**What and who**
- A two-wheel Wi-Fi robot car, sold as a kit to schools and clubs.
- Pupils build it, drive it from a phone and take it apart for the next class. It is rebuilt often, bumped, and held by its wheels.

**Goals**
- Turn round on the spot between walls 180 mm apart.
- Drive at 0.2 m/s or more on a level floor.
- Carry 0.2 kg of pupils' own equipment at the front of the top.
- Take add-on parts with M3 screws. Boards and wiring stay in view.
- Show the battery's voltage, and have a lamp that pupils can program.
- Run for 3 h at a mean draw of 4.5 W.
- Recharge in the car within 6 h, from our 9 V, 1 A adapter with a 5.5 x 2.1 mm plug.
- One switch on top stops the car.

**Limits**
- Stored in a tray 180 x 180 x 150 mm.
- No more than 550 g without payload.
- Survives a 50 N press on the switch, a 20 N sideways knock on a tyre at floor level, and a wheel held still at full drive.
- Dry rooms; hard, level floors and desk tops.
- Built with screwdrivers, hex keys and small spanners. No soldering by pupils.

**Volume, cost and maker**
- 5,000 kits a year.
- Works cost of 30 euros a kit, with all tooling paid off in the first year.
- The maker is a small plastics shop. It runs two-plate moulds and has no labour for trimming parts by hand.

# The design

## What the classroom asks of the drive

At the brief's limits the loaded car weighs 0.75 kg, or 7.4 N. With rolling drag at 5 % of that, a level floor needs 0.37 N. On 65 mm wheels that is 0.37 x 0.0325 / 2 = 6 mN m each. Starting and pivoting need more, so I ask for 40 mN m a wheel, a push of 2.5 N in all. The hard cases are the abuses: the press on the switch, the held wheel, and the knock, which puts 20 N x 32.5 mm = 0.65 N m on a wheel shaft.

## Turning between two walls

A steered axle can't turn on the spot. Two driven wheels on one line through the middle can, by running at opposite speeds. The widest sweep is then the outer corner of a tyre, about 77 mm from the centre, so the car turns in 154 mm.

One caster would give a clean three-point stance. But the payload sits 54 mm ahead of the axle, so with a rear caster the car's own 480 g would have to sit 0.2 x 54 / 0.48 = 22.5 mm behind it. With a front caster the empty car's weight would have to sit well ahead of it. With pack, boards and motors spread round the middle, neither is so. I use two bought swivel casters, front and rear. Their rollers stand 0.9 mm above the tyres' floor, so that the tyres carry first. Sprung casters would follow uneven floors better, at more parts and cost.

## Two clear sheets instead of a moulded tub

A moulded chassis needs a large tool. If it costs 10,000 euros, that is 2 euros a kit in the first year. Laser-cut acrylic needs none, and it keeps the wiring in view. Both decks are 136 mm discs of 2.5 mm sheet. The lower has two wheel bays, which leave a waist of 84 mm. The upper is full of 3.3 mm slots for M3 screws.

Four 30 mm brass columns hold the decks apart. Columns of 25 mm would push the switch body into the battery pack. The switch sits in the middle of the top deck, with a round key notch pointing along the car. I estimate 23 to 36 MPa in the deck under the 50 N press, still to be tested. The switch body hangs only 2 mm above the pack, so the deck's sag must be worked out too.

## A 120:1 gearbox that turns the corner

A size 130 can motor is cheap, but turns at 10,800 rpm. Lying across the car, motor and gearbox would take 18.8 + 27 = 46 mm from the outer bracket inward. Only 39 mm lies between there and the centre line, so two in line would collide. The motors therefore lie along the car, and a crown gear turns the drive.

The stages are 30/8, 36/9, 36/9 and 30/15, which make 120. The wheel turns at 90 rpm and the car runs at 1.5 turns/s x 204 mm = 0.31 m/s.

Metal gears could take a full stall, but they cost more than moulded ones, which counts against the 30 euros. I keep plastic gears and limit the current to 0.5 A. The motor then gives (0.5 - 0.15) A x 4.5 mN m/A = 1.6 mN m. Times 120, at two-thirds efficiency, that is a little over 0.12 N m at the wheel, or 0.14 at the top of the limit's tolerance. The last teeth then carry 0.14 / 0.0075 = 18.7 N on a 2.9 mm face: 18.7 / (2.9 x 0.5 x 0.33) = 39 MPa. At the motor's 1 A stall current it would be over 80 MPa, and they would strip.

Acetal and nylon gears alternate, so unlike plastics run together. Gate stubs can stand 0.5 mm proud and nobody trims them, so gates lie on free faces or in a sunk pocket.

## A steel core for the wheel shaft

The shaft is 5.4 mm acetal, 3.7 mm across its flats, moulded in one with the output gear. Alone it would see 650 N mm / 10.4 mm³ = 62 MPa in the knock, which is about its yield. So it is moulded over a hardened 2 mm axle that runs on into the far side of the gearbox. Bearings about 16 mm apart take 40 N each. Where the axle leaves the gear it sees 40 x 11.9 / 0.785 = 610 MPa, which hardened bearing steel takes and mild steel doesn't.

## Hanging the gearboxes from the deck

Each ABS gearbox is clamped between two acrylic T brackets, cut from the deck's sheet, by two M3 x 30 screws. The T heads bear on the deck. Long holes let the gearbox be pushed up against a sheet of any thickness within 10 %. The deck's web between the brackets is 0.08 mm wider than the gearbox, so it is clamped too and the wheel can't toe.

## Wheels that come off by hand

A PVC rim pushes onto the shaft's flats. The hub's mouth is slit into two jaws, 0.06 mm tight, and should hold with about 40 N, to be tested; the knock is 20 N. Plastics creep and wear, so the test must include long storage and many refits. The natural rubber tyre is stretched over the rim, with a foam ring inside to support the tread.

## Energy and control

Six AA cells at about 28 g weigh 168 g against 95 g for a pack of two lithium cells, and would take the car past 550 g. So the pack is two 18650 cells, 7.4 V and 2 Ah.

If the pack were glued down, peeling it off could tear its film and short the cells. A strap has room only at the rear, as the gearbox lies against the deck below. So the pack lies loose on a foam pad, and four foam blocks under the top deck press on its cells. Each block is 7 x 10 mm and 10 mm thick, squeezed to about 7.3 mm on top of the cell. At an estimated 0.04 MPa on 7 x 7 mm there, they press with 4 x 49 x 0.04 = 7.8 N, against the pack's weight of 0.9 N. The rest of each block hangs over the cell's outer shoulder and keeps the pack from sliding sideways, toward the tyre or the switch. Two more blocks, 12 mm deep, bear on the pack's ends and keep it from creeping along the car. Without them it could slide 4.5 mm forward before it met a column.

The cells charge to 8.4 V. A 9 V adapter at the low end of its tolerance leaves the charger too little, so a small step-up stage holds 9.3 V. The power board carries this, a 2 A fuse and the sockets. A bought Wi-Fi controller plugs into the motor shield, which holds the current-limited bridge. The chips and fuses on the power board and shield aren't drawn. A voltmeter module and a lamp board stand beside them.

## Leads and building order

On the power board the two motor plugs are alike; every other plug differs in series or number of ways. Motor leads are held under the deck by a twisted wire tie and rise through a 17 mm hole. All solder joints are made at the works.

Columns go on the lower deck first, then caster spacers, brackets, gearmotors, casters, power board and pack. The finished top deck is held 40 mm up on its slack leads while the plugs go in, then lowered and fixed with four cap nuts. The pack is plugged in from the front, and the wheels go on last. To service the inside, undo the cap nuts and lift the top. Keep the car level then, as the pack is no longer pressed down.

## Check against the brief

- Turning: met, 154 mm.
- Speed: met on paper, 0.31 m/s; to be tested on a low pack.
- Payload: met, but it puts about 3 N on the front caster and costs the tyres grip.
- M3 add-ons, parts in view, voltage display, lamp: met.
- Single switch: it cuts both drives, but the car coasts on, so a stop isn't shown. The switch doesn't cut the charger.
- Running time: 14.8 Wh / 4.5 W = 3.3 h on paper with a new pack. Ageing soon takes that tenth, so 3 h isn't shown for a used one; it needs cells of the same size but higher capacity, and the charging time worked out again.
- Charging: about 4.5 h estimated. To be tested at both ends of the adapter's tolerance, with the charger's temperature.
- Tray: met, 148 x 142 mm with the casters swung out, and about 127 mm to the top of the lamp's ribbon.
- Mass: met, 480 g estimated.
- Switch press and tyre knock: to be tested on the whole car.
- Held wheel: on paper the teeth see a steady 39 MPa. The third gear's nylon, moist from the air, yields at only about 45, less when warm, so it may not hold. The current limit must come down or that gear be made stronger. A sudden stop and motor heating are to be tested.
- No soldering: met.
- Two-plate moulds, no trimming: still open. The gears keep their gate stubs, but the rim's tyre groove and the strap's windows need slides, which the maker must confirm.
- Tools: met. Cable ties would need cutters, and new ties after each full strip. So the motor leads and the harness plug are held by plastic-coated wire ties, twisted by hand and used again. Their wire tires, so two spares belong in the box; they aren't in the parts list yet. The pack lifts out once the top is off, and its foam stays on the decks. The hold of the ties and the foam is to be tested, above all on the pack.
- Cost: not costed. Cut sheet, plastic gears and bought modules serve it. Parts, labour and all moulds, spread over 5,000 kits, must be added up against the 30 euros before moulds are ordered.

The rigid casters are the main weakness. At an edge over about 1.4 mm, or at the foot of a ramp, they bridge and the tyres lose grip for a moment. If the schools have such floors, the casters must be sprung; I have yet to ask. There are no encoders, so a straight run depends on matched motors. There is no mechanical brake either, and a car left to coast on a desk top can run over the edge onto someone's feet. So the controller shorts both motors through the bridge when the phone's command ends, or when the link has been silent for 0.3 s, in which the car runs 0.31 x 0.3 = 0.09 m. The tyres slip before the teeth are overloaded: at a grip of 0.8 they pass on 7.4 x 0.8 / 2 x 0.0325 = 0.10 N m each, under the 0.14 N m of a held wheel. The stopping distance is to be tested. The switch on top cuts the bridge's power too, so after it the car still coasts. Before release the coasting distance must be worked out, or the switch given a contact that shorts the motors.

design.py (build123d, millimetres) builds the pieces and their assembly, and ends with product, the parts list, where each made piece names the folder of its shop programs. Its other words: bodies: what moves as one, the first standing still; joins: how the copies of a body hold; joints: a tree, each at 0 in the pose drawn; stops: copies that meet at the end of a range; couples: gears, screws, belts and cables; rolls: how it runs on the floor; cables: drawn only; order: each copy with the way it comes from, and how far; show: about six seconds of the product at work; along: threaded on before the wire is fixed; carries: the load of its use; yearly: how many are made in a year; spec: the ratings, loads, sizes and flows of such a product; drives: what moves each axis; tools: tool points with their payload. Part 1 of 3:

FILE: design.py
"""Two-wheel Wi-Fi robot car on round acrylic decks.

x runs along the car (the lamp points to -x, the front), y along the wheel axis, z up.
The left wheel is at -y. The origin lies on the floor between the wheels.
"""

from math import acos, cos, degrees, pi, radians, sin, tan

from build123d import *


# Chassis
SHEET = 2.5
DECK_R = 68
WHEEL_R = 32.5
BOX_HALF_H = 11.6
COLUMN_L, POST_L, CASTER_SPACER_L, SHORT_SPACER_L = 30, 11, 8, 5
LOWER_Z = WHEEL_R + BOX_HALF_H
LOWER_TOP = LOWER_Z + SHEET
UPPER_Z = LOWER_TOP + COLUMN_L
UPPER_TOP = UPPER_Z + SHEET
COLUMNS = [(x, y) for x in (-39.5, 39.5) for y in (-32.5, 32.5)]
M3, M3_HOLE, SLOT_W = 3, 3.4, 3.3
SPACER_AF, STUD_L, NUT_AF, NUT_H, LOCK_NUT_H = 4.7, 6, 5.5, 2.4, 4
DRAFT, FINE_DRAFT = 1, 0.6

# Lower deck
BAY_HALF_L, BAY_Y, EAR_LEAN, EAR_R = 36.5, 42, 1.5, 2.5
CABLE_HOLE_X, CABLE_HOLE_D = 17, 17
CROSS_Y, CROSS_BARS = 17.5, [(19, 7), (7.6, 13.4)]
OVAL_Y, OVAL_L = 6, 5
RIM_HOLES = [(47.5, 41.5), (54, 32.5), (58.5, 22.5)]
FRONT_HOLES = [(-52, 21), (-52, 8)]
REAR_HOLES = [(54, 19), (27.5, 14), (54, 0), (63.5, 0)]
SLOT_PLAY, SHEET_PLAY = 0.2, 0.4  # along a bracket, and across it for the sheet's tolerance of 10 %
WEB_NIP = 0.04  # the web between slot and notch stands proud of each side of the gearbox, so the brackets clamp it too
NUT_WINDOW = (11.5, 5.7)  # room for the upper motor nut to turn, and for its spanner
TIE_X, TIE_Y = -8, 4.2
PAYLOAD_AT = (-54, 0)  # the free front of the top deck

# Top deck: slots as (x, first y, last y)
SIDE_SLOTS = [(-34, -52, -22), (-21, -56.5, -16.5), (-9.5, -56, -22), (1.5, -56, -23), (15.5, -55, -24), (26.5, -55, -24),
              (-34, 32, 52), (-21, 16.5, 56.5), (-9.5, 22, 56), (1.5, 22, 56), (15.5, 32, 55), (26.5, 17.5, 55)]
END_SLOTS = [(-47.5, -21, 21), (-62, -19, -13.5), (-62, 13.5, 19), (44, -23, 23), (57.5, -23, 23)]
END_SLOTS += [(63, -12, 12)]
TOP_HOLES = [(-27.5, -26), (-34.5, 20.5), (-32.5, 26), (17, 25.5), (55, -33.5), (55, 33.5)]
SWITCH_HOLE_D, SWITCH_KEY_W, SWITCH_KEY_H = 20.2, 2.4, 1  # mates with a 20 mm round rocker switch
JACK_AT, JACK_HOLE_D = (-27.5, 0), 12.3  # mates with an M12 panel socket

# Motor bracket
BRACKET_X, BRACKET_W, BRACKET_BELOW = -20, 12, 13.5
BRACKET_HEAD_W, BRACKET_HEAD_H = 16, 3
FIXING_PITCH, FIXING_SLOT_L = 17.5, 4.2

# Gearbox, in its own frame: the output axis is z, pointing to the wheel; the halves meet at z = 0
MOTOR_Y = 30
BOX_FRONT, BOX_REAR, BOX_HALF_W, BOX_CORNER, BOX_WALL = 11.2, -25, 9.4, 4, 1.3
NECK_END, NECK_R, NECK_HALF_W = -36, 11.4, 8.7
TAB_L, TAB_W, TAB_T, TAB_HOLE = 5, 5, 1.4, 2
HOOK_X, HOOK_L, HOOK_W, HOOK_H = -31.5, 3, 6, 1
FLOOR_Z = BOX_HALF_W - BOX_WALL
GEAR_ROOM_R, BULKHEAD_T, CHANNEL_W, CHANNEL_DEPTH = 9.8, 1.2, 6.2, 7
BOX_SCREWS = [(-22.3, y) for y in (-5.2, 5.2)]
BOX_SCREW_D, BOX_SCREW_L, BOX_SCREW_SINK = 1.7, 13, 1.6
PILOT_D, PILOT_DEPTH, SCREW_HOLE_D, SCREW_SINK_D, FIXING_D = 1.4, 6.8, 1.8, 3.5, 3.1
DOWELS = [(8.7, y) for y in (-8.9, 8.9)]
DOWEL_D, DOWEL_H = 1.4, 2
CORINGS, CORING_D = [(-23.1, y) for y in (-9.4, 9.4)], 1.2
PIN_D, PIN_L, GEAR_AXLE_L, PIN_BOSS_D = 2, 20, 24, 4.6
PIN_PRESS, PIN_RUN, LEAD_IN = PIN_D - 0.02, PIN_D + 0.1, 0.3
IDLER_PIN_Z, GEAR_AXLE_Z = -9, -8.4
CASE_NUB_H, COVER_NUB_H = 2.8, 1.2
KNURL_D, KNURL_RIBS, KNURL_L = 2.2, 12, 3.5
SHAFT_D, SHAFT_AF, SHAFT_SHOULDER, SHAFT_END = 5.4, 3.7, 10.6, 18.4  # the wheel shaft of a TT gearmotor
JOURNAL_D, JOURNAL_BORE, PIN_SEAT_L = 5.8, 6, 3

# Gear train, module 0.5: 30/8 x 36/9 x 36/9 x 30/15 = 120
MODULE, PRESSURE_ANGLE, BACKLASH = 0.5, 20, 0.08
STUB_ADDENDUM, DEDENDUM, ROOT_RISE = 0.85, 1.3, 0.08
MOTOR_TEETH, CROWN_TEETH, SMALL_TEETH, LARGE_TEETH, LAST_TEETH, OUTPUT_TEETH = 8, 30, 9, 36, 15, 30
SMALL_SHIFT, LAST_SHIFT = 0.4, 0.15
MESH_IN = 0.1  # the load parts the gears by the play of their bores, so their axes stand closer
IDLER_X = MESH_IN - MODULE * (SMALL_TEETH + LARGE_TEETH) / 2
END_PLAY = 0.1
CROWN_HUB_Z, CROWN_BACK_Z, CROWN_ROOT_Z, CROWN_TIP_Z, CROWN_END_Z = -7.3, -4, -2.8, -1.75, 1.1
CROWN_R, CROWN_TOOTH_R, CROWN_TOOTH_W = 8.6, (7.3, 8.4), (1.1, 0.36)
SECOND_Z = (-1.1, 0.7, 4.9)  # wheel from, wheel to, pinion to
THIRD_Z = (3.1, 4.8, FLOOR_Z - END_PLAY)
OUTPUT_Z = (SECOND_Z[2] + END_PLAY, 7.9)
PINION_X, PINION_L, PINION_GRIP = -22.6, 4.8, 0.02
GATE_R, GATE_POCKET_D, GATE_POCKET_DEPTH = 4.5, 2.8, 0.6  # the gears are gated outside their thrust faces

# Size 130 can motor, strap
MOTOR_FACE_X, MOTOR_D, MOTOR_AF, CAN_L, CAP_L, CAN_WALL = -24.7, 20.1, 15.1, 20, 5, 0.5  # mates as the FA-130 outline
MOTOR_SHAFT_D, MOTOR_SHAFT_L, MOTOR_NOSE_D, MOTOR_TAIL_D, MOTOR_TAIL_L = 2, 7, 6.15, 10, 2
SEAT_PLAY = 0.1
CRIMP_DEPTH, CRIMP_W, CRIMP_L = 1.2, 2.6, 1.5
MOTOR_END_X = MOTOR_FACE_X - CAN_L - CAP_L
MOTOR_TAG_X, MOTOR_TAG_Y, MOTOR_TAG_Z = -47, 6, -8.3
STRAP_T, STRAP_LEG_W, STRAP_WEB_W, STRAP_EYE_W, STRAP_CORNER = 1, 9.4, 16, 13.6, 0.5
STRAP_EYE_X, STRAP_TIP_X, STRAP_WINDOW = -40, -27.5, (6.5, 7)

# Wheel. In the rim's own frame z = 0 is its inner face.
TYRE_W, RIM_W, WHEEL_Y = 26, 24.8, 58
RIM_Y = WHEEL_Y - RIM_W / 2
WHEEL_TURN = -180 / OUTPUT_TEETH
LIP_R, LIP_T, BARREL_R = 26, 1.6, 24.7
BEAD_R = BARREL_R - 0.7  # the tyre's beads are stretched on by 3 %
SPOKES, SPOKE_BACK_Z, SPOKE_ROOT_W, SPOKE_TIP_W = 5, RIM_W - 4.6, 14.4, 6
HUB_D, HUB_Z = 10, MOTOR_Y + SHAFT_SHOULDER - RIM_Y
HUB_GRIP, JAW_DRAFT, HUB_SLIT_W, HUB_SLIT_L = 0.06, 0.25, 1.6, 4.5
RIB_T, RIB_Z = 1.3, 13
DIMPLE_AT, DIMPLE_R, DIMPLE_DEPTH = 14.5, 1, 0.3
TREAD_BLOCKS, TREAD_DEPTH, BLOCK_L, BLOCK_SLANT, TREAD_TURN = 24, 1, 6.1, 2.6, 7
CENTRE_ROW, SHOULDER_ROW = (1, 6), (7.8, 12.5)
LINER_R, LINER_W = 29.2, 17.5

# Swivel caster, in its own frame: z = 0 is the top of its plate
CASTER_X = (-48, 50.5)
CASTER_PLATE, CASTER_HOLES, CASTER_T = (32, 38), (23, 30), 1
ROLLER_R, ROLLER_W, TRAIL, AXLE_D = 12.7, 13, 12, 4
RACE_R, BALL_D, BALLS, BALL_Z, KINGPIN_D = 10, 3, 18, -2.95, 6
CASTER_LIFT = 0.9  # the tyres carry first, also when they flatten and the shafts take up their play
CASTER_Z = LOWER_Z - CASTER_SPACER_L
AXLE_Z = ROLLER_R + CASTER_LIFT - CASTER_Z

# Battery pack: two 18650 cells
CELL_D, CELL_L, CELL_PITCH, FILM, PACK_L = 18.4, 65, 18.8, 0.25, 67.5
PAD_SIZE, PAD_CORNER, PAD_X, PAD_SQUEEZE, PAD_CLEAR = (58, 26, 4), 2, 4, 0.2, 1
PACK_AT = (1.5, -23.9, LOWER_TOP + PAD_SIZE[2] - PAD_SQUEEZE + CELL_D / 2 + FILM)
HOLD_PAD, HOLD_PAD_IN, HOLD_PAD_X = (7, 10, 10), 3.5, (-27, 21)  # over the outer shoulders of both cells, between the top deck's slots
END_PAD = (7, 8, 12)  # at both ends of the inner cell, above the pack's leads
PLUG_AT, PLUG_SIZE, PLUG_GRIP_L = (-23, 4.5, LOWER_TOP), (10.2, 5.2), 9  # mates as XT30
CUP_D, CUP_L, CUP_PITCH = 3, 2.5, 5
PLUG_TIE_X = PLUG_AT[0] + PLUG_GRIP_L / 2

# Boards. Places on a board are measured from its middle.
PCB_T, PITCH, HEADER_PIN, PIN_HOLE, BOARD_HOLE = 1.6, 2.54, 0.64, 1, 3.2
HEADER_H, PIN_UP, PIN_TAIL = 2.5, 6, 3
PIN_GRIP = HEADER_PIN - 0.02
BOARD_Z = UPPER_TOP + POST_L
BOARD_TOP = BOARD_Z + PCB_T

SHIELD_AT, SHIELD_SIZE = (39, 1), (46, 56)
SHIELD_HOLES = [(5, -24), (18.5, -24), (-12.5, 16.5)]
TERMINAL_PITCH, TERMINAL_DEPTH, TERMINAL_H, TERMINAL_HOLE, ENTRY_Z = 2 * PITCH, 7.5, 9, 1.3, 3.5
TERMINALS = [(-17.2 + 2 * TERMINAL_PITCH * k, 24) for k in range(4)]
CONTROLLER_AT, CONTROLLER_SIZE, CONTROLLER_ROWS, CONTROLLER_PINS = (9.4, -2), (25.6, 48), 9 * PITCH, 15  # mates as NodeMCU
SOCKET_H, CONTACT_SIZE = 8.5, (1.2, 1.2, 7.5)
PIN_FIELD_AT, PIN_FIELD, LAMP_ROW = (-17, -9), (3, 12), 3
JUMPER_AT = (-19.3, 17.2)
BUTTON_AT, BUTTON_SIZE, BUTTON_PINS = (-18.7, 10.8), 7, (2, 5)
RADIO_SIZE, RADIO_CAN = (16, 24, 0.8), (12, 15, 2.4)

LAMP_AT, LAMP_SIZE = (-16, -40), (21, 21)
LAMP_HOLES = [(6.5, -7.5), (6.5, 7.5)]
LED_X, LED_D, LED_L, LED_FLANGE_D = -3, 5, 8.6, 5.8
LAMP_HEADER_X, LAMP_PIN_Z, LAMP_PLUG_X, PLUG_L = 8, 4.5, 11.5, 14

POWER_AT, POWER_SIZE = (15.5, 21.5), (40, 38)
POWER_HOLES = [(-15.5, -15), (12, -7.5), (12, 12)]
POWER_Z = LOWER_TOP + SHORT_SPACER_L
PACK_PADS, PACK_HOLE = [(-17, -5), (-17, -9)], 1.3  # plus and minus, for the harness plug's soldered leads
XH = {"pitch": 2.5, "depth": 5.8, "height": 7, "wall": 0.8, "plug top": 9.5, "pin": 0.64, "hole": 1}  # mates as JST XH
PH = {"pitch": 2, "depth": 4.5, "height": 6, "wall": 0.6, "plug top": 8, "pin": 0.5, "hole": 0.8}  # mates as JST PH
# Series, ways and place of each socket. Only the two motors share a kind, and pin 1 is always plus
SOCKETS = {"charge": (XH, 2, (-15, 15.5)), "switch": (XH, 3, (-4, -0.5)), "shield": (XH, 6, (-1.5, -8)),
           "left motor": (PH, 2, (-0.5, -15.5)), "right motor": (PH, 2, (6.5, -15.5)), "thermistor": (PH, 3, (15, -15.5))}

METER_AT, METER_SIZE, METER_HOLES, METER_T = (-21, 35.5), (15.5, 38), 32, 1.2
DISPLAY_SIZE = (18, 25, 7)

# Rocker switch and charging socket: z = 0 is the deck's top face
BEZEL_D, BEZEL_H, SWITCH_BODY_D = 23, 2, 19.8
ROCKER_D, ROCKER_TILT, ROCKER_PIVOT_Z, ROCKER_BELOW = 16, 12, 0.5, 2
SWITCH_TAG_PITCH, SWITCH_TAG_Z = 5, -20
JACK_D, JACK_FLANGE_D, JACK_H, JACK_NUT_AF, JACK_NUT_H = 12, 14, 2.2, 14, 2
JACK_L, JACK_TAG_PITCH, JACK_TAG = 9, 5, (0.5, 2, 4)

# Wiring
WIRE_D, CHARGE_WIRE_D, PACK_WIRE_D, RIBBON_D, SENSOR_WIRE_D = 1.3, 1.8, 2.2, 1.2, 0.8
SHRINK_T, SHRINK_GRIP, PACK_SHRINK_L, SHORT_SHRINK_L = 0.3, 0.02, 9, 5.5
TIE_W, TIE_T, TWIST_D, TWIST_L = 2.5, 1, 3, 7

BASE = (Align.CENTER, Align.CENTER, Align.MIN)
HANG = (Align.CENTER, Align.CENTER, Align.MAX)


def polar(radius, angle):
    return radius * cos(radians(angle)), radius * sin(radians(angle))


def row(count, pitch):
    return [(k - (count - 1) / 2) * pitch for k in range(count)]


def grid(at, counts, pitches):
    return [(at[0] + x, at[1] + y) for x in row(counts[0], pitches[0]) for y in row(counts[1], pitches[1])]


def both_sides(points):
    return sorted({(x, side * y) for x, y in points for side in (-1, 1)})


def on_board(board, points):
    return [(board[0] + x, board[1] + y) for x, y in points]


CASTER_STUDS = [p for x in CASTER_X for p in grid((x, 0), (2, 2), CASTER_HOLES)]
FIXINGS = grid((BRACKET_X, 0), (1, 2), (0, FIXING_PITCH))
SHIELD_POSTS = on_board(SHIELD_AT, SHIELD_HOLES)
LAMP_POSTS = on_board(LAMP_AT, LAMP_HOLES)
METER_POSTS = grid(METER_AT, (1, 2), (0, METER_HOLES))
POWER_POSTS = on_board(POWER_AT, POWER_HOLES)
INNER_BRACKET_Y, OUTER_BRACKET_Y = MOTOR_Y - BOX_HALF_W - SHEET, MOTOR_Y + BOX_HALF_W

TERMINAL_PADS = [p for at in TERMINALS for p in grid(at, (2, 1), (TERMINAL_PITCH, 0))]
CONTROLLER_PADS = grid(CONTROLLER_AT, (2, CONTROLLER_PINS), (CONTROLLER_ROWS, PITCH))
FIELD_PADS = grid(PIN_FIELD_AT, PIN_FIELD, (PITCH, PITCH))
JUMPER_PADS = grid(JUMPER_AT, (2, 1), (PITCH, 0))
BUTTON_PADS = grid(BUTTON_AT, (3, 2), BUTTON_PINS)
LED_PADS = grid((LED_X, 0), (1, 2), (0, PITCH))
LAMP_HEADER_PADS = grid((LAMP_HEADER_X, 0), (1, 3), (0, PITCH))
SOCKET_PADS = {name: grid(at, (ways, 1), (series["pitch"], 0)) for name, (series, ways, at) in SOCKETS.items()}


# ---------------------------------------------------------------- acrylic

def make_lower_deck():
    with BuildPart() as deck:
        with BuildSketch() as plan:
            Circle(DECK_R)
            for side in (0, 180):
                Polygon((-BAY_HALF_L, BAY_Y), (BAY_HALF_L, BAY_Y), (BAY_HALF_L + EAR_LEAN, DECK_R), (-BAY_HALF_L - EAR_LEAN, DECK_R),
                        align=None, rotation=side, mode=Mode.SUBTRACT)
            fillet([v for v in plan.vertices() if abs(v.Y) > BAY_Y + 1], EAR_R)
            # The outer brackets lie in notches, the inner ones drop through slots; the play is on the side away from the gearbox
            web, slot = 2 * (BOX_HALF_W + WEB_NIP), SHEET + SHEET_PLAY
            with Locations(both_sides([(BRACKET_X, MOTOR_Y + side * (web + slot) / 2) for side in (-1, 1)])):
                Rectangle(BRACKET_W + SLOT_PLAY, slot, mode=Mode.SUBTRACT)
            with Locations(both_sides([(BRACKET_X, INNER_BRACKET_Y + SHEET / 2 - NUT_WINDOW[1] / 2)])):
                RectangleRounded(*NUT_WINDOW, 1, mode=Mode.SUBTRACT)
            with Locations((PLUG_TIE_X, PLUG_AT[1])), GridLocations(0, PLUG_SIZE[0], 1, 2):
                Circle(M3_HOLE / 2, mode=Mode.SUBTRACT)  # for the tie round the harness plug
            with Locations(both_sides([(0, CROSS_Y)])):
                for bar in CROSS_BARS:
                    Rectangle(*bar, mode=Mode.SUBTRACT)
            with Locations(both_sides([(0, OVAL_Y)])):
                SlotOverall(OVAL_L, M3_HOLE, rotation=90, mode=Mode.SUBTRACT)
            with Locations((CABLE_HOLE_X, 0)):
                Circle(CABLE_HOLE_D / 2, mode=Mode.SUBTRACT)
            mirrored = both_sides(RIM_HOLES + [(-x, y) for x, y in RIM_HOLES] + FRONT_HOLES + REAR_HOLES + [(TIE_X, TIE_Y)])
            with Locations(mirrored + COLUMNS + CASTER_STUDS + POWER_POSTS[-1:]):
                Circle(M3_HOLE / 2, mode=Mode.SUBTRACT)
        extrude(amount=SHEET)
    return deck.part


def make_top_deck():
    with BuildPart() as deck:
        with BuildSketch():
            Circle(DECK_R)
            for x, first, last in SIDE_SLOTS + END_SLOTS:
                with Locations((x, (first + last) / 2)):
                    SlotCenterToCenter(last - first, SLOT_W, rotation=90, mode=Mode.SUBTRACT)
            with Locations(COLUMNS + TOP_HOLES):
                Circle(M3_HOLE / 2, mode=Mode.SUBTRACT)
            with Locations(JACK_AT):
                Circle(JACK_HOLE_D / 2, mode=Mode.SUBTRACT)
            Circle(SWITCH_HOLE_D / 2, mode=Mode.SUBTRACT)
            # The key notch is round, and points along the car, where a press on the switch bends the deck least
            with Locations((SWITCH_HOLE_D / 2 + SWITCH_KEY_H - SWITCH_KEY_W / 2, 0)):
                Circle(SWITCH_KEY_W / 2, mode=Mode.SUBTRACT)
        extrude(amount=SHEET)
    return deck.part


def make_motor_bracket():
    """A T whose head bears on the deck; its long holes let the gearbox be pushed up to a sheet of any thickness. The origin is level with the wheel axis."""
    shoulder = BOX_HALF_H + SHEET
    with BuildPart() as bracket:
        with BuildSketch() as outline:
            with Locations((0, -BRACKET_BELOW)):
                Rectangle(BRACKET_W, BRACKET_BELOW + shoulder, align=(Align.CENTER, Align.MIN))
            with Locations((0, shoulder)):
                Rectangle(BRACKET_HEAD_W, BRACKET_HEAD_H, align=(Align.CENTER, Align.MIN))
            levels = outline.vertices().group_by(Axis.Y)
            fillet(levels[0] + levels[-1], 1.5)
            with GridLocations(0, FIXING_PITCH, 1, 2):
                SlotOverall(FIXING_SLOT_L, M3_HOLE, rotation=90, mode=Mode.SUBTRACT)
        extrude(amount=SHEET)
    return bracket.part


def pad_corners():
    """The pad's outline as (x, y, radius), with a notch round the head of the left motor's inner bracket."""
    x, y = PAD_SIZE[0] / 2, PAD_SIZE[1] / 2
    end, side = BRACKET_X + BRACKET_HEAD_W / 2 + PAD_CLEAR - PAD_X, -INNER_BRACKET_Y - PACK_AT[1]
    near, far = side - SHEET - PAD_CLEAR, side + PAD_CLEAR
    outside = [(-x, -y), (x, -y), (x, y), (-x, y)]
    notch = [(-x, far), (end, far), (end, near), (-x, near)]
    return [(*p, PAD_CORNER) for p in outside] + [(*p, PAD_CORNER / 2) for p in notch]


def make_battery_pad():
    """Foam glued to the lower deck; the cells are bedded into it, without glue."""
    with BuildPart() as pad:
        with BuildSketch() as plan:
            Polygon(*(corner[:2] for corner in pad_corners()), align=None)
            for x, y, radius in pad_corners():
                fillet(plan.vertices().sort_by_distance((x, y, 0))[0], radius)
        extrude(amount=PAD_SIZE[2])
    return pad.part


def make_holding_pad():
    """Foam block under the top deck, drawn as the pack squeezes it. It presses a cell down and hangs over its outer shoulder, at +y.
    The origin is above the cell's axis, on the deck's underside."""
    with BuildPart() as block:
        with Locations((0, HOLD_PAD[1] / 2 - HOLD_PAD_IN, 0)):
            Box(*HOLD_PAD, align=HANG)
        extrude(Plane.YZ.shift_origin((0, -CELL_PITCH / 2, PACK_AT[2] - UPPER_Z)) * pack_section(FILM - PAD_SQUEEZE), amount=HOLD_PAD[0], both=True, mode=Mode.SUBTRACT)
    return block.part


def make_end_pad():
    """Foam block under the top deck that bears on an end of the pack. z = 0 is the deck's underside."""
    with BuildPart() as block:
        Box(*END_PAD, align=HANG)
    return block.part


# ---------------------------------------------------------------- gearmotor

def flatted(diameter, across_flats):
    """A circle with two flats, above and below."""
    with BuildSketch() as section:
        Circle(diameter / 2)
        Rectangle(2 * diameter, across_flats, mode=Mode.INTERSECT)
    return section.sketch


def along_x(start, section):
    return Plane.YZ.offset(start) * section


def motor_seat(play, start, end):
    """Half of the motor's outline between two drafted ends."""
    with BuildPart() as seat:
        extrude(along_x(start, flatted(MOTOR_D + play, MOTOR_AF + play)), amount=end - start)
        with BuildSketch():
            with Locations(((start + end) / 2, 0)):
                Rectangle(end - start, 2 * MOTOR_D)
        extrude(amount=BOX_HALF_W, taper=DRAFT, mode=Mode.INTERSECT)
    return seat.part


def gear_room(grow=0):
    with BuildSketch() as room:
        with Locations((IDLER_X / 2, 0)):
            Rectangle(2 * (GEAR_ROOM_R + grow) - IDLER_X, 2 * (GEAR_ROOM_R + grow))
        fillet(room.vertices().group_by(Axis.X)[0], GEAR_ROOM_R + grow - 0.1)
        fillet(room.vertices().group_by(Axis.X)[-1], GEAR_ROOM_R + grow - 2)
    return room.sketch


def cored_holes(places, diameter, start, end, widens=False):
    """Round holes from z = start to end, with the draft of their core pins."""
    with BuildPart() as holes:
        with BuildSketch(Plane.XY.offset(start)):
            with Locations(places):
                Circle(diameter / 2)
        extrude(amount=end - start, taper=-FINE_DRAFT if widens else FINE_DRAFT)
    return holes.part


def gearbox_half():
    """What case and cover share. The parting face is z = 0 and the outside is up."""
    bulkhead = MOTOR_FACE_X + 0.15
    with BuildPart() as half:
        with BuildSketch() as plan:
            with Locations((BOX_REAR, 0)):
                Rectangle(BOX_FRONT - BOX_REAR, 2 * BOX_HALF_H, align=(Align.MIN, Align.CENTER))
            fillet(plan.vertices().group_by(Axis.X)[-1], BOX_CORNER)
        extrude(amount=BOX_HALF_W, taper=FINE_DRAFT)
        fillet(half.faces().sort_by(Axis.Z)[-1].edges(), 0.5)
        with BuildPart():
            extrude(along_x(NECK_END, flatted(2 * NECK_R, 2 * NECK_HALF_W)), amount=BOX_REAR + 1 - NECK_END)
            with BuildSketch():
                with Locations((NECK_END, 0)):
                    Rectangle(-NECK_END, 3 * NECK_R, align=(Align.MIN, Align.CENTER))
            extrude(amount=BOX_HALF_W, taper=DRAFT, mode=Mode.INTERSECT)
        with BuildSketch():
            with Locations((BOX_FRONT + TAB_L / 2 - 0.5, 0)):
                RectangleRounded(TAB_L + 1, TAB_W, 0.5)
            with Locations((BOX_FRONT + TAB_L / 2, 0)):
                Circle(TAB_HOLE / 2, mode=Mode.SUBTRACT)
        extrude(amount=TAB_T)
        # The strap rides up the hook's ramp and catches behind it
        with BuildSketch(Plane.XZ.shift_origin((HOOK_X, 0, NECK_HALF_W))):
            Polygon((-HOOK_L / 2, 0), (HOOK_L / 2, 0), (HOOK_L / 2, HOOK_H), (HOOK_L / 6, HOOK_H), align=None)
        extrude(amount=HOOK_W / 2, both=True)
        with BuildPart(mode=Mode.SUBTRACT) as room:
            extrude(gear_room(), amount=FLOOR_Z, taper=FINE_DRAFT)
            fillet(room.faces().sort_by(Axis.Z)[-1].edges(), 0.4)
        with BuildSketch():
            with Locations((bulkhead + BULKHEAD_T, 0)):
                Rectangle(GEAR_ROOM_R / 2, CHANNEL_W, align=(Align.MIN, Align.CENTER))
        extrude(amount=CHANNEL_DEPTH, taper=DRAFT, mode=Mode.SUBTRACT)
        add(motor_seat(SEAT_PLAY, NECK_END - 1, bulkhead), mode=Mode.SUBTRACT)
        with BuildSketch(Plane.YZ.offset(bulkhead - 1)):
            Circle((MOTOR_NOSE_D + SEAT_PLAY) / 2)
        extrude(amount=BULKHEAD_T + 2, mode=Mode.SUBTRACT)
        add(cored_holes(CORINGS, CORING_D, 0, FLOOR_Z), mode=Mode.SUBTRACT)
        add(cored_holes(FIXINGS, FIXING_D, 0, BOX_HALF_W, widens=True), mode=Mode.SUBTRACT)
    return half.part


def pin_nub(height):
    """The boss on the outside that takes an end of the gear pin."""
    with BuildPart() as nub:
        with BuildSketch(Plane.XY.offset(BOX_HALF_W)):
            with Locations((IDLER_X, 0)):
                Circle(PIN_BOSS_D / 2)
        extrude(amount=height, taper=DRAFT)
        fillet(nub.edges().group_by(Axis.Z)[-1], 0.6)
    return nub.part


def make_gearbox_case():
    """The wheel's side: it carries the shaft's bearing and the gear pin, the gears are stacked in it, and the screws bite in it."""
    with BuildPart() as case:
        add(gearbox_half())
        add(pin_nub(CASE_NUB_H))
        with Locations((0, 0, BOX_HALF_W)):
            Cylinder(JOURNAL_BORE / 2 + BOX_WALL, 0.8, align=BASE)
        Cylinder(JOURNAL_BORE / 2, SHAFT_END, align=BASE, mode=Mode.SUBTRACT)
        with Locations((IDLER_X, 0)):
            Cylinder(PIN_PRESS / 2, IDLER_PIN_Z + PIN_L, align=BASE, mode=Mode.SUBTRACT)
        chamfer(case.edges().filter_by(GeomType.CIRCLE).filter_by(lambda e: abs(e.arc_center.Y) < 0.01 and e.radius < SHAFT_D and abs(e.center().Z - FLOOR_Z) < 0.01), LEAD_IN)
        add(cored_holes(BOX_SCREWS, PILOT_D, 0, PILOT_DEPTH), mode=Mode.SUBTRACT)
        with Locations(DOWELS):
            Cylinder(DOWEL_D / 2, DOWEL_H, align=HANG)
        chamfer(case.edges().group_by(Axis.Z)[0], 0.3)
    return case.part


def make_gearbox_cover():
    """The inner side, outside up: the crown gear bears on the boss round the gear pin, and the output gear's axle runs in the other."""
    with BuildPart() as cover:
        add(gearbox_half())
        add(pin_nub(COVER_NUB_H))
        for x, top, foot in ((IDLER_X, END_PLAY / 2 - CROWN_HUB_Z, END_PLAY - IDLER_PIN_Z), (0, END_PLAY - SECOND_Z[0], 3 * END_PLAY - GEAR_AXLE_Z)):
            with BuildSketch(Plane.XY.offset(FLOOR_Z)):
                with Locations((x, 0)):
                    Circle(PIN_BOSS_D / 2)
            extrude(amount=top - FLOOR_Z, taper=DRAFT)
            if foot - top > PIN_SEAT_L:
                add(cored_holes([(x, 0)], PIN_RUN + 0.1, top, foot - PIN_SEAT_L), mode=Mode.SUBTRACT)
            with Locations((x, 0, top)):
                Cylinder(PIN_RUN / 2, foot - top, align=BASE, mode=Mode.SUBTRACT)
                Cone(PIN_RUN / 2 + LEAD_IN, PIN_RUN / 2, LEAD_IN, align=BASE, mode=Mode.SUBTRACT)
        add(cored_holes(BOX_SCREWS, SCREW_HOLE_D, 0, BOX_HALF_W, widens=True), mode=Mode.SUBTRACT)
        with Locations([(x, y, BOX_HALF_W) for x, y in BOX_SCREWS]):
            Cylinder(SCREW_SINK_D / 2, BOX_SCREW_SINK, align=HANG, mode=Mode.SUBTRACT)
        add(cored_holes(DOWELS, DOWEL_D + 0.1, 0, FLOOR_Z - 1), mode=Mode.SUBTRACT)
    return cover.part


def gear_outline(teeth, shift, first_tooth=0, dedendum=DEDENDUM):
    """Involute teeth with round roots, stubbed on the smallest pinions; each flank is an arc through three points of the involute."""
    angle = radians(PRESSURE_ANGLE)
    pitch_r = MODULE * teeth / 2
    addendum = 1 if teeth > SMALL_TEETH else STUB_ADDENDUM
    base_r, tip_r, root_r = pitch_r * cos(angle), pitch_r + MODULE * (shift + addendum), pitch_r + MODULE * (shift - dedendum) + ROOT_RISE
    thickness = MODULE * (pi / 2 + 2 * shift * tan(angle)) - BACKLASH

    def half_angle(radius):
        roll = acos(min(base_r / radius, 1))
        return degrees(thickness / (2 * pitch_r) + tan(angle) - angle - tan(roll) + roll)

    start_r = max(base_r, root_r)
    flank = (start_r, start_r + 0.45 * (tip_r - start_r), tip_r)
    with BuildSketch() as outline:
        with BuildLine():
            for k in range(teeth):
                middle = first_tooth + 360 * k / teeth
                for side in (-1, 1):
                    ThreePointArc(*(polar(r, middle + side * half_angle(r)) for r in flank))
                    if start_r > root_r:
                        Line(*(polar(r, middle + side * half_angle(r)) for r in (root_r, start_r)))
                Line(*(polar(tip_r, middle + side * half_angle(tip_r)) for side in (-1, 1)))
                ThreePointArc(polar(root_r, middle + half_angle(root_r)), polar(root_r - ROOT_RISE, middle + 180 / teeth),
                              polar(root_r, middle + 360 / teeth - half_angle(root_r)))
        make_face()
    return outline.sketch


def teeth_from(z, teeth, shift, first_tooth=0):
    return Plane.XY.offset(z) * gear_outline(teeth, shift, first_tooth)


def gear_bore(diameter, top):
    """A through bore with a lead-in at the end that goes onto the pin first."""
    with BuildPart() as bore:
        with Locations((0, 0, top)):
            Cylinder(diameter / 2, 2 * BOX_HALF_W, align=HANG)
            Cone(diameter / 2, diameter / 2 + LEAD_IN, LEAD_IN, align=HANG)
    return bore.part


def gate_pocket(back):
    """It sinks the gate's stub into the back of a wheel that runs close over another gear."""
    with BuildPart() as pocket:
        with BuildSketch(Plane.XY.offset(back)):
            with Locations((GATE_R, 0)):
                Circle(GATE_POCKET_D / 2)
        extrude(amount=GATE_POCKET_DEPTH, taper=30)
    return pocket.part


def make_motor_pinion():
    with BuildPart() as pinion:
        extrude(gear_outline(MOTOR_TEETH, SMALL_SHIFT, dedendum=1.1), amount=PINION_L, dir=(0, 0, 1))
        add(gear_bore(MOTOR_SHAFT_D - PINION_GRIP, PINION_L), mode=Mode.SUBTRACT)  # the shaft's knurl cuts its own grooves in it
    return pinion.part


def make_crown_gear():
    """The mesh pushes it onto the cover's boss, where its contact ratio is still over 1.1; the long hub keeps it from tipping."""
    root_w, tip_w = CROWN_TOOTH_W
    with BuildPart(mode=Mode.PRIVATE) as tooth:
        with BuildSketch(Plane.YZ.offset(CROWN_TOOTH_R[0])):
            Polygon((-root_w / 2, CROWN_ROOT_Z), (root_w / 2, CROWN_ROOT_Z), (tip_w / 2, CROWN_TIP_Z), (-tip_w / 2, CROWN_TIP_Z), align=None)
        extrude(amount=CROWN_TOOTH_R[1] - CROWN_TOOTH_R[0])
    with BuildPart() as gear:
        with Locations((0, 0, CROWN_BACK_Z)):
            Cylinder(CROWN_R, CROWN_ROOT_Z - CROWN_BACK_Z, align=BASE)
        with BuildSketch(Plane.XY.offset(CROWN_BACK_Z)):
            Circle(PIN_BOSS_D / 2)
        extrude(amount=CROWN_HUB_Z - CROWN_BACK_Z, taper=FINE_DRAFT)
        with PolarLocations(0, CROWN_TEETH, start_angle=180 / CROWN_TEETH):
            add(tooth.part)
        extrude(teeth_from(CROWN_ROOT_Z, SMALL_TEETH, SMALL_SHIFT), amount=CROWN_END_Z - CROWN_ROOT_Z, dir=(0, 0, 1))
        add(gear_bore(PIN_RUN, CROWN_END_Z), mode=Mode.SUBTRACT)
    return gear.part


def make_second_gear():
    back, face, end = SECOND_Z
    with BuildPart() as gear:
        extrude(teeth_from(back, LARGE_TEETH, -SMALL_SHIFT, 180 / LARGE_TEETH), amount=face - back, dir=(0, 0, 1))
        extrude(teeth_from(face, SMALL_TEETH, SMALL_SHIFT, 180), amount=end - face, dir=(0, 0, 1))
        add(gear_bore(PIN_RUN, end), mode=Mode.SUBTRACT)
        add(gate_pocket(back), mode=Mode.SUBTRACT)
    return gear.part


def make_third_gear():
    back, face, end = THIRD_Z
    with BuildPart() as gear:
        extrude(teeth_from(back, LARGE_TEETH, -SMALL_SHIFT, 180 / LARGE_TEETH), amount=face - back, dir=(0, 0, 1))
        extrude(teeth_from(face, LAST_TEETH, LAST_SHIFT), amount=end - face, dir=(0, 0, 1))
        with Locations((0, 0, back)):
            Cylinder(PIN_BOSS_D / 2, back - CROWN_END_Z - END_PLAY, align=HANG)
        add(gear_bore(PIN_RUN, end), mode=Mode.SUBTRACT)
    return gear.part


def knurl():
    """The section of a straight knurl rolled on a 2 mm shaft."""
    with BuildSketch() as section:
        Polygon(*(polar(KNURL_D / 2 if k % 2 else PIN_D - KNURL_D / 2, 180 * k / KNURL_RIBS) for k in range(2 * KNURL_RIBS)), align=None)
        Circle(PIN_D / 2)
    return section.sketch


def make_gear_axle():
    """In the gearbox's frame."""
    with BuildPart() as axle:
        with Locations((0, 0, GEAR_AXLE_Z)):
            Cylinder(PIN_D / 2, GEAR_AXLE_L, align=BASE)
        chamfer(axle.edges().filter_by(GeomType.CIRCLE), LEAD_IN)
        extrude(Plane.XY.offset(OUTPUT_Z[0] + 1) * knurl(), amount=KNURL_L)
    return axle.part


def make_output_gear():
    """Gear and wheel shaft in one, moulded over the steel axle. It runs in the case's bore, and the axle in the cover."""
    back, face = OUTPUT_Z
    with BuildPart() as gear:
        extrude(teeth_from(back, OUTPUT_TEETH, -LAST_SHIFT), amount=face - back, dir=(0, 0, 1))
        with Locations((0, 0, face)):
            Cylinder(JOURNAL_BORE / 2 + BOX_WALL, FLOOR_Z - END_PLAY - face, align=BASE)
            Cylinder(JOURNAL_D / 2, SHAFT_SHOULDER - face, align=BASE)
        extrude(Plane.XY.offset(SHAFT_SHOULDER) * flatted(SHAFT_D, SHAFT_AF), amount=SHAFT_END - SHAFT_SHOULDER, taper=FINE_DRAFT)
        chamfer(gear.edges().group_by(Axis.Z)[-1], 0.4)
        add(make_gear_axle(), mode=Mode.SUBTRACT)
        add(gate_pocket(back), mode=Mode.SUBTRACT)
    return gear.part


def strap_section(inset=0):
    """The strap's legs and web seen from above, solid, with the draft of the legs."""
    web, half = MOTOR_END_X - STRAP_T + inset, NECK_HALF_W + STRAP_T - 0.1 - inset
    spread = (STRAP_TIP_X - MOTOR_END_X) * tan(radians(DRAFT))
    tip = STRAP_TIP_X + inset
    with BuildSketch(Plane.XZ) as section:
        Polygon((web, -half), (tip, -half - spread), (tip, half + spread), (web, half), align=None)
        fillet(section.vertices().group_by(Axis.X)[0], 4 - inset)
    return section.sketch


def make_motor_strap():
    web = MOTOR_END_X - STRAP_T
    leg, eye, lean = STRAP_LEG_W / 2, STRAP_EYE_W / 2, 0.15
    with BuildPart() as strap:
        extrude(strap_section(), amount=STRAP_WEB_W / 2, both=True)
        extrude(strap_section(STRAP_T), amount=STRAP_WEB_W, both=True, mode=Mode.SUBTRACT)
        # Narrow legs that widen into eyes
        with BuildSketch(mode=Mode.PRIVATE) as relief:
            Polygon((web - 1, leg - lean), (STRAP_EYE_X, leg), (STRAP_EYE_X + 1, eye - lean), (STRAP_TIP_X + 1, eye),
                    (STRAP_TIP_X + 1, STRAP_WEB_W), (web - 1, STRAP_WEB_W), align=None)
            mirror(about=Plane.XZ)
        with BuildPart(mode=Mode.SUBTRACT):
            extrude(relief.sketch, amount=2 * NECK_R, both=True)
            # The web stays wide round the motor's tail
            with BuildSketch(Plane.YZ.offset(web - 1)):
                Circle(STRAP_WEB_W / 2 - 0.3)
            extrude(amount=CAP_L, taper=-DRAFT, mode=Mode.SUBTRACT)
        with BuildSketch(Plane.YZ.offset(web)):
            Circle(MOTOR_TAIL_D / 2 + 0.2)
        extrude(amount=2 * STRAP_T, mode=Mode.SUBTRACT)
        with BuildSketch():
            with Locations((HOOK_X + HOOK_L / 2, 0)):
                RectangleRounded(*STRAP_WINDOW, STRAP_CORNER, align=(Align.MAX, Align.CENTER))
        extrude(amount=2 * NECK_R, both=True, mode=Mode.SUBTRACT)
    return strap.part


def make_motor_can():
    """Drawn can with its two ferrite magnets, the front bush, and the tabs that are crimped into the end cap."""
    rear = MOTOR_FACE_X - CAN_L
    with BuildPart() as can:
        extrude(along_x(rear, flatted(MOTOR_D, MOTOR_AF)), amount=CAN_L)
        extrude(along_x(rear, flatted(MOTOR_D - 2 * CAN_WALL, MOTOR_AF - 2 * CAN_WALL)), amount=CAN_L - CAN_WALL, mode=Mode.SUBTRACT)
        with BuildSketch(Plane.YZ.offset(rear + 5)):
            add(flatted(MOTOR_D - CAN_WALL, MOTOR_AF - 3))
            Circle(6.8, mode=Mode.SUBTRACT)
        extrude(amount=12)  # magnets
        with BuildSketch(Plane.YZ.offset(rear)):
            with GridLocations(MOTOR_D - CRIMP_DEPTH - 0.3, 0, 2, 1):
                Rectangle(CRIMP_DEPTH - 0.3, CRIMP_W - 0.2)
        extrude(amount=-CRIMP_L)
        with BuildSketch(Plane.YZ.offset(MOTOR_FACE_X)):
            Circle(MOTOR_NOSE_D / 2)
        extrude(amount=1.6)
        with BuildSketch(Plane.YZ.offset(MOTOR_FACE_X)):
            Circle(MOTOR_SHAFT_D / 2 + 0.02)
        extrude(amount=2, both=True, mode=Mode.SUBTRACT)
    return can.part


def make_motor_cap():
    with BuildPart() as cap:
        extrude(along_x(MOTOR_END_X, flatted(MOTOR_D, MOTOR_AF)), amount=CAP_L)
        fillet(cap.faces().sort_by(Axis.X)[0].edges(), 2.2)
        with BuildSketch(Plane.YZ.offset(MOTOR_END_X)):
            Circle(MOTOR_TAIL_D / 2)
        extrude(amount=-MOTOR_TAIL_L)
        chamfer(cap.faces().sort_by(Axis.X)[0].edges(), 0.5)
        with BuildSketch(Plane.YZ.offset(MOTOR_END_X + 1.5)):
            Circle(5)
        extrude(amount=CAP_L, mode=Mode.SUBTRACT)
        with BuildSketch(Plane.YZ.offset(MOTOR_END_X)):
            Circle(MOTOR_SHAFT_D / 2 + 0.02)
            with GridLocations(MOTOR_D, 0, 2, 1):
                Rectangle(2 * CRIMP_DEPTH, CRIMP_W)  # where the can's tabs are crimped
        extrude(amount=CAP_L, both=True, mode=Mode.SUBTRACT)
        with Locations([(MOTOR_TAG_X, y, MOTOR_TAG_Z) for y in (-MOTOR_TAG_Y, MOTOR_TAG_Y)]):
            Box(2, 0.8, 2, align=BASE)
    return cap.part


def make_motor_rotor():
    """Shaft with a knurl for the pinion, three-pole armature with its windings, and commutator."""
    stack = MOTOR_FACE_X - 14
    with BuildPart() as rotor:
        with BuildSketch(Plane.YZ.offset(MOTOR_FACE_X + MOTOR_SHAFT_L)):
            Circle(MOTOR_SHAFT_D / 2)
        extrude(amount=-(MOTOR_SHAFT_L + CAN_L + CAP_L + MOTOR_TAIL_L + 0.8))
        extrude(along_x(PINION_X + 0.5, knurl()), amount=KNURL_L)
        with BuildSketch(Plane.YZ.offset(stack)):
            Circle(6.4)
            with PolarLocations(5.5, 3):
                Rectangle(4, 1.6, mode=Mode.SUBTRACT)
        extrude(amount=10)
        with BuildSketch(Plane.YZ.offset(stack - 2.5)):
            with PolarLocations(2.8, 3, start_angle=60):
                RectangleRounded(4.4, 5, 1)
        extrude(amount=15)
        with BuildSketch(Plane.YZ.offset(MOTOR_END_X + 1.5 + END_PLAY)):
            Circle(2)
        extrude(amount=CAN_L + CAP_L - 1.5 - CAN_WALL - 2 * END_PLAY)
    return rotor.part


# ---------------------------------------------------------------- wheel

def hub_socket():
    """The room for the shaft, from the hub's mouth. It leans less than the shaft, so it grips at the mouth, where a slit makes two jaws of the hub;
    the closed part behind carries torque and knocks. The wheel goes on and off with about 40 N."""
    seat, depth = SHAFT_END - SHAFT_SHOULDER, SPOKE_BACK_Z - 0.7 - HUB_Z
    with BuildPart() as socket:
        extrude(flatted(SHAFT_D - HUB_GRIP, SHAFT_AF - HUB_GRIP), amount=seat, taper=JAW_DRAFT)
        extrude(socket.faces().sort_by(Axis.Z)[-1], amount=depth - seat, taper=FINE_DRAFT)
    return socket.part


def make_rim():
    top, back = RIM_W, SPOKE_BACK_Z
    star_rim, star_hub = (25, top - 2.3), (5, top - 0.9)
    with BuildPart() as rim:
        # Barrel with two tyre lips, stepped on the outer side
        with BuildSketch(Plane.XZ) as barrel:
            Polygon((24, 0), (LIP_R, 0), (LIP_R, LIP_T - 0.2), (BARREL_R, LIP_T), (BARREL_R, top - LIP_T), (LIP_R, top - LIP_T + 0.2),
                    (LIP_R, top), (24.2, top), (23.8, top - 1.2), (22.5, top - 1.4), (22.2, back + 1.5), (20.8, back + 1.2), (20.7, back),
                    (22.8, back), (23.2, 1), align=None)
            fillet(barrel.vertices().group_by(Axis.Y)[-1], 0.6)
        revolve(axis=Axis.Z)
        # Five-pointed star whose face falls toward the tips
        with BuildPart() as spokes:
            with BuildSketch(Plane.XY.offset(back)) as star:
                with PolarLocations(0, SPOKES):
                    Polygon((6, -SPOKE_ROOT_W / 2), (23.4, -SPOKE_TIP_W / 2), (23.4, SPOKE_TIP_W / 2), (6, SPOKE_ROOT_W / 2), align=None)
                Circle(9.5)
                fillet([v for v in star.vertices() if Vector(v).length < 15], 2.5)
            extrude(amount=top - back, taper=8)
            with BuildSketch(Plane.XZ):
                Polygon((0, back), (star_rim[0], back), star_rim, star_hub, (0, star_hub[1]), align=None)
            revolve(axis=Axis.Z, mode=Mode.INTERSECT)
            rims = [e for e in spokes.edges() if min(v.Z for v in e.vertices()) > back + 1 and e.geom_type != GeomType.LINE]
            fillet([e for e in rims if 9 < Vector(e.center().X, e.center().Y).length < 21], 0.8)
        # A dimple in each spoke
        face = star_hub[1] + (star_rim[1] - star_hub[1]) * (DIMPLE_AT - star_hub[0]) / (star_rim[0] - star_hub[0])
        with Locations((0, 0, face + DIMPLE_R - DIMPLE_DEPTH)), PolarLocations(DIMPLE_AT, SPOKES):
            Sphere(DIMPLE_R, rotation=(0, 90, 0), mode=Mode.SUBTRACT)
        # Hub tube under a cup, and a rib behind each spoke
        with BuildSketch(Plane.XZ):
            Polygon((0, HUB_Z), (HUB_D / 2, HUB_Z), (HUB_D / 2 + 0.3, back - 3), (8.2, back - 3), (8.8, back), (0, back), align=None)
        revolve(axis=Axis.Z)
        with BuildSketch(Plane.XY.offset(back)):
            with PolarLocations(13.8, SPOKES):
                Rectangle(20.6, RIB_T)
        extrude(amount=RIB_Z - back, taper=DRAFT)
        # Dished centre with a raised button
        with BuildSketch(Plane.XZ) as dish:
            Polygon((0, back + 1.3), (4.2, back + 1.3), (4.5, back - 1.2), (6.4, back - 1.2), (7.9, top), (0, top), align=None)
            fillet([v for v in dish.vertices() if 1 < v.X < 7], 0.6)
        revolve(axis=Axis.Z, mode=Mode.SUBTRACT)
        # Socket for the shaft's two flats, and the slit between its jaws
        with Locations((0, 0, HUB_Z)):
            add(hub_socket(), mode=Mode.SUBTRACT)
        chamfer(rim.faces().sort_by(Axis.Z)[0].inner_wires()[0].edges(), 0.4)
        with BuildSketch(Plane.YZ.shift_origin((0, 0, HUB_Z))) as slit:
            Trapezoid(HUB_SLIT_W, HUB_SLIT_L, 90 - DRAFT, align=(Align.CENTER, Align.MIN))
            fillet(slit.vertices().group_by(Axis.Y)[-1], 0.65)
        extrude(amount=HUB_D, both=True, mode=Mode.SUBTRACT)
    return rim.part


def tyre_envelope(drop):
    """The tyre's section, filled in, drop below the tread's face. z = 0 is its middle plane."""
    side, bead, top = TYRE_W / 2, RIM_W / 2 - LIP_T, WHEEL_R - drop
    with BuildSketch(Plane.XZ) as section:
        with BuildLine():
            for way in (-1, 1):
                crown = Line((top, 0), (top - 0.2, way * (CENTRE_ROW[1] + SHOULDER_ROW[0]) / 2))
                flank = TangentArc(crown @ 1, (top - 0.9, way * 11), tangent=crown % 1)
                shoulder = TangentArc(flank @ 1, (WHEEL_R - 2.8 - drop * 0.6, way * side), tangent=flank % 1)
                Polyline(shoulder @ 1, (LIP_R + 0.05, way * RIM_W / 2), (LIP_R + 0.05, way * (bead + 0.2)), (BEAD_R, way * bead))
            Line((BEAD_R, -bead), (BEAD_R, bead))
        make_face()
    return section.sketch


def tyre_hollow():
    """The room inside the carcass, open toward the rim."""
    roof, bead = WHEEL_R - TREAD_DEPTH - 1.7, LINER_W / 2
    half = [(roof, 6), (roof - 0.4, 9.8), (28, 11), (26.6, 10.2), (25.6, bead), (BEAD_R - 1, bead)]
    with BuildSketch(Plane.XZ) as section:
        Polygon(*half, *((r, -z) for r, z in reversed(half)), align=None)
        fillet([v for v in section.vertices() if v.X > LIP_R], 1)
    return section.sketch


def make_tyre():
    """Hollow carcass with four rows of blocks; the two middle rows form chevrons."""
    half = BLOCK_L / 2
    with BuildPart(mode=Mode.PRIVATE) as blocks:
        with BuildSketch(Plane.YZ.offset(LIP_R + 1)):
            (a, b), (c, d) = CENTRE_ROW, SHOULDER_ROW
            Polygon((-half - BLOCK_SLANT, a), (half - BLOCK_SLANT, a), (half, b), (-half, b), align=None)
            Polygon((-half, c), (half, c), (half + 0.4, d), (-half + 0.4, d), align=None)
            mirror(about=Plane.XZ)
        extrude(amount=WHEEL_R - LIP_R, dir=(1, 0, 0))
        revolve(tyre_envelope(0).rotate(Axis.Z, 180), Axis.Z, mode=Mode.INTERSECT)
    with BuildPart() as tyre:
        revolve(tyre_envelope(TREAD_DEPTH), Axis.Z)
        with PolarLocations(0, TREAD_BLOCKS):
            add(blocks.part)
        revolve(tyre_hollow(), Axis.Z, mode=Mode.SUBTRACT)
    return tyre.part


def make_tyre_liner():
    with BuildPart() as liner:
        Cylinder(LINER_R, LINER_W)
        Hole(BEAD_R)
    return liner.part


# ---------------------------------------------------------------- caster

def race_line(drop):
    """The pressed rings of the caster's plate, from the rivet outward."""
    return [(r, z - drop) for r, z in ((KINGPIN_D / 2, -2.4), (5, -2.4), (6.2, -1.6), (7.6, -1.6), (RACE_R, -0.4), (12.4, -1.6), (13.4, -1.6), (14.8, 0))]


def make_caster_plate():
    with BuildPart() as plate:
        with BuildSketch() as plan:
            RectangleRounded(*CASTER_PLATE, 4.2)
            with GridLocations(0, CASTER_PLATE[1] + 2 * 28.5, 1, 2):
                Circle(30, mode=Mode.SUBTRACT)
            Circle(race_line(0)[-1][0], mode=Mode.SUBTRACT)
            with GridLocations(*CASTER_HOLES, 2, 2):
                Circle(1.8, mode=Mode.SUBTRACT)
        extrude(amount=-CASTER_T)
        with BuildSketch(Plane.XZ):
            with BuildLine():
                upper, lower = race_line(0), race_line(CASTER_T)
                for line in (upper, lower):
                    Polyline(line[:4])
                    ThreePointArc(line[3:6])
                    Polyline(line[5:])
                Line(upper[0], lower[0])
                Line(upper[-1], lower[-1])
            make_face()
        revolve(axis=Axis.Z)
        # The centre rivet holds the fork against the balls
        with BuildSketch(Plane.XZ) as rivet:
            under = BALL_Z - BALL_D / 2 - CASTER_T - END_PLAY
            Polygon((0, -1.2), (4, -1.2), (4, -2.6), (KINGPIN_D / 2, -2.6), (KINGPIN_D / 2, under), (5, under), (5, under - 1.2), (0, under - 1.2), align=None)
            fillet([v for v in rivet.vertices().group_by(Axis.Y)[-1] if v.X > 1], 0.9)
        revolve(axis=Axis.Z)
    return plate.part


def make_caster_balls():
    with BuildPart() as balls:
        Cylinder(RACE_R + 0.6, 0.4)
        Hole(RACE_R - 0.6)
        with PolarLocations(RACE_R, BALLS):
            Sphere(BALL_D / 2)
    return balls.part


def make_caster_fork():
    """Pressed fork with its riveted axle."""
    top, gap = BALL_Z - BALL_D / 2, ROLLER_W / 2 + 0.3
    with BuildPart() as fork:
        with BuildSketch(Plane.XZ):
            Polygon((KINGPIN_D / 2 + 0.05, top), (KINGPIN_D / 2 + 0.05, top - CASTER_T), (12.6, top - CASTER_T), (13.4, top + 1.2),
                    (12.5, top + 1.2), (12, top), align=None)
        revolve(axis=Axis.Z)
        for side in (-1, 1):
            with BuildSketch(Plane.XZ.offset(side * gap)) as leg:
                Polygon((-9, top - CASTER_T), (TRAIL - 4, AXLE_Z - 4.5), (TRAIL + 5.5, AXLE_Z - 4.5), (9, top - CASTER_T), align=None)
                fillet(leg.vertices().group_by(Axis.Y)[0], 3.5)
            extrude(amount=CASTER_T, dir=(0, -side, 0))
            with Locations(Location((TRAIL, side * (gap + CASTER_T), AXLE_Z), (-side * 90, 0, 0))):
                Cone(3.4, 2.4, 1.2, align=BASE)
        with Locations((TRAIL, 0, AXLE_Z)):
            Cylinder(AXLE_D / 2, 2 * gap, rotation=(90, 0, 0))
    return fork.part

def make_caster_roller():
    half = ROLLER_W / 2
    with BuildPart() as roller:
        with BuildSketch(Plane.XZ):
            with BuildLine():
                tread = ThreePointArc((ROLLER_R - 1.2, -half + 0.5), (ROLLER_R, 0), (ROLLER_R - 1.2, half - 0.5))
                for way, end in ((-1, tread @ 0), (1, tread @ 1)):
                    Polyline(end, *((r, way * z) for r, z in ((9.8, half - 0.5), (9.4, half - 2), (4.6, half - 2), (4.2, half), (AXLE_D / 2 + 0.1, half))))
                Line((AXLE_D / 2 + 0.1, -half), (AXLE_D / 2 + 0.1, half))
            make_face()
        revolve(axis=Axis.Z)
    return roller.part


# ---------------------------------------------------------------- standard parts

def hexagon(across_flats):
    with BuildSketch() as section:
        RegularPolygon(across_flats / 2, 6, major_radius=False)
    return section.sketch


def spacer_depth(length):
    return min(length - 0.8, 7)


def make_spacer(length):
    """Male-female hex spacer: the stud points down from z = 0, the tapped end is up."""
    with BuildPart() as spacer:
        extrude(hexagon(SPACER_AF), amount=length)
        Cylinder(M3 / 2, STUD_L, align=HANG)
        chamfer(spacer.edges().group_by(Axis.Z)[0], 0.3)
        with Locations((0, 0, length)):
            Cylinder(M3 / 2, spacer_depth(length), align=HANG, mode=Mode.SUBTRACT)
    return spacer.part


def make_socket_screw(length, head_d=5.5, head_h=3, key=2.5):
    with BuildPart() as screw:
        Cylinder(head_d / 2, head_h, align=BASE)
        chamfer(screw.edges().group_by(Axis.Z)[-1], 0.25)
        Cylinder(M3 / 2, length, align=HANG)
        chamfer(screw.edges().group_by(Axis.Z)[0], 0.36)
        extrude(Plane.XY.offset(head_h) * hexagon(key), amount=-1.6, mode=Mode.SUBTRACT)
    return screw.part


def make_pan_screw(d, length, head_d, head_h, point=None):
    with BuildPart() as screw:
        Cylinder(head_d / 2, head_h, align=BASE)
        fillet(screw.edges().group_by(Axis.Z)[-1], head_h / 2)
        Cylinder(d / 2, length, align=HANG)
        chamfer(screw.edges().group_by(Axis.Z)[0], point or 0.36)
        with Locations((0, 0, head_h)):
            for turn in (0, 90):
                Box(head_d / 2, d / 4, head_h * 0.6, rotation=(0, 0, turn), align=HANG, mode=Mode.SUBTRACT)
    return screw.part


def make_nut(d=M3, across_flats=NUT_AF, height=NUT_H):
    with BuildPart() as nut:
        Cylinder(across_flats * 0.58, height, align=BASE)
        chamfer(nut.edges().filter_by(GeomType.CIRCLE), 0.42)
        extrude(hexagon(across_flats), amount=height, mode=Mode.INTERSECT)
        Hole(d / 2)
    return nut.part


def make_lock_nut():
    with BuildPart() as nut:
        add(make_nut())
        with Locations((0, 0, NUT_H)):
            Cylinder(2.6, LOCK_NUT_H - NUT_H, align=BASE)
        fillet(nut.edges().group_by(Axis.Z)[-1], 0.4)
        Hole(M3 / 2, depth=LOCK_NUT_H)
    return nut.part


def tie_loop(width, below, above):
    """A coated wire tie drawn tight round the deck and what lies under or on it; its ends are twisted by hand and laid flat. z = 0 is the deck's underside."""
    height = below + SHEET + above
    with BuildPart() as loop:
        with BuildSketch(Plane.YZ):
            with Locations((0, height / 2 - below)):
                RectangleRounded(width + 2 * TIE_T, height + 2 * TIE_T, TIE_T)
                Rectangle(width, height, mode=Mode.SUBTRACT)
        extrude(amount=TIE_W / 2, both=True)
    return loop.part


def make_cable_tie():
    """It runs through two holes of the deck and holds the motors' leads to its underside."""
    half = TIE_Y - 1.1
    with BuildPart() as tie:
        add(tie_loop(2 * half, WIRE_D, 0))
        with Locations((0, half, -WIRE_D - (TIE_T + TWIST_D) / 2)):
            Cylinder(TWIST_D / 2, TWIST_L, rotation=(0, 90, 0))
    return tie.part


def make_plug_tie():
    """It straps the harness plug to the deck, and leaves the pack's plug free to be pulled."""
    with BuildPart() as tie:
        add(tie_loop(PLUG_SIZE[0], 0, PLUG_SIZE[1]))
        with Locations((0, 0, SHEET + PLUG_SIZE[1] + (TIE_T + TWIST_D) / 2)):
            Cylinder(TWIST_D / 2, TWIST_L, rotation=(0, 90, 0))
    return tie.part


def make_cap_nut():
    with BuildPart() as nut:
        Cylinder(NUT_AF / 2 - 0.1, 6.8, align=BASE)
        fillet(nut.edges().group_by(Axis.Z)[-1], 2.4)
        extrude(hexagon(NUT_AF), amount=3.2)
        Cylinder(M3 / 2, 4.5, align=BASE, mode=Mode.SUBTRACT)
    return nut.part


def make_gear_pin():
    with BuildPart() as pin:
        Cylinder(PIN_D / 2, PIN_L, align=BASE)
        chamfer(pin.edges().filter_by(GeomType.CIRCLE), 0.2)
    return pin.part


# ---------------------------------------------------------------- battery pack, switch, socket

def pack_section(grow):
    with BuildSketch() as section:
        SlotCenterToCenter(CELL_PITCH, CELL_D + 2 * grow)
    return section.sketch


def make_pack_sleeve():
    """Shrink film, drawn in over both ends."""
    with BuildPart() as sleeve:
        extrude(along_x(0, pack_section(FILM)), amount=PACK_L / 2, both=True)
        ends = sleeve.faces().filter_by(Axis.X)
        fillet(ends.edges(), 1.6)
        extrude(along_x(0, pack_section(0)), amount=CELL_L / 2, both=True, mode=Mode.SUBTRACT)
        extrude(along_x(0, pack_section(-1.5)), amount=PACK_L / 2 - FILM, both=True, mode=Mode.SUBTRACT)
        extrude(along_x(0, pack_section(-3)), amount=PACK_L, both=True, mode=Mode.SUBTRACT)
    return sleeve.part


def make_pack_insulator():
    with BuildPart() as card:
        extrude(along_x(CELL_L / 2, pack_section(-1.5)), amount=(PACK_L - CELL_L) / 2 - FILM)
    return card.part


def make_pack_cell():
    """An 18650 cell."""
    with BuildPart() as cell:
        Cylinder(CELL_D / 2, CELL_L)
        chamfer(cell.edges().filter_by(GeomType.CIRCLE), 0.4)
        with BuildSketch(Plane.XY.offset(CELL_L / 2)):
            Circle(6)
            Circle(3.3, mode=Mode.SUBTRACT)
        extrude(amount=-1.2, mode=Mode.SUBTRACT)
    return cell.part


def make_pack_protection():
    with BuildPart() as board:
        with Locations((0, 0, CELL_D / 2)):
            Box(50, 10.4, 1, align=HANG)
            with GridLocations(12, 0, 3, 1):
                Box(5, 3.6, 2, align=HANG)
    return board.part
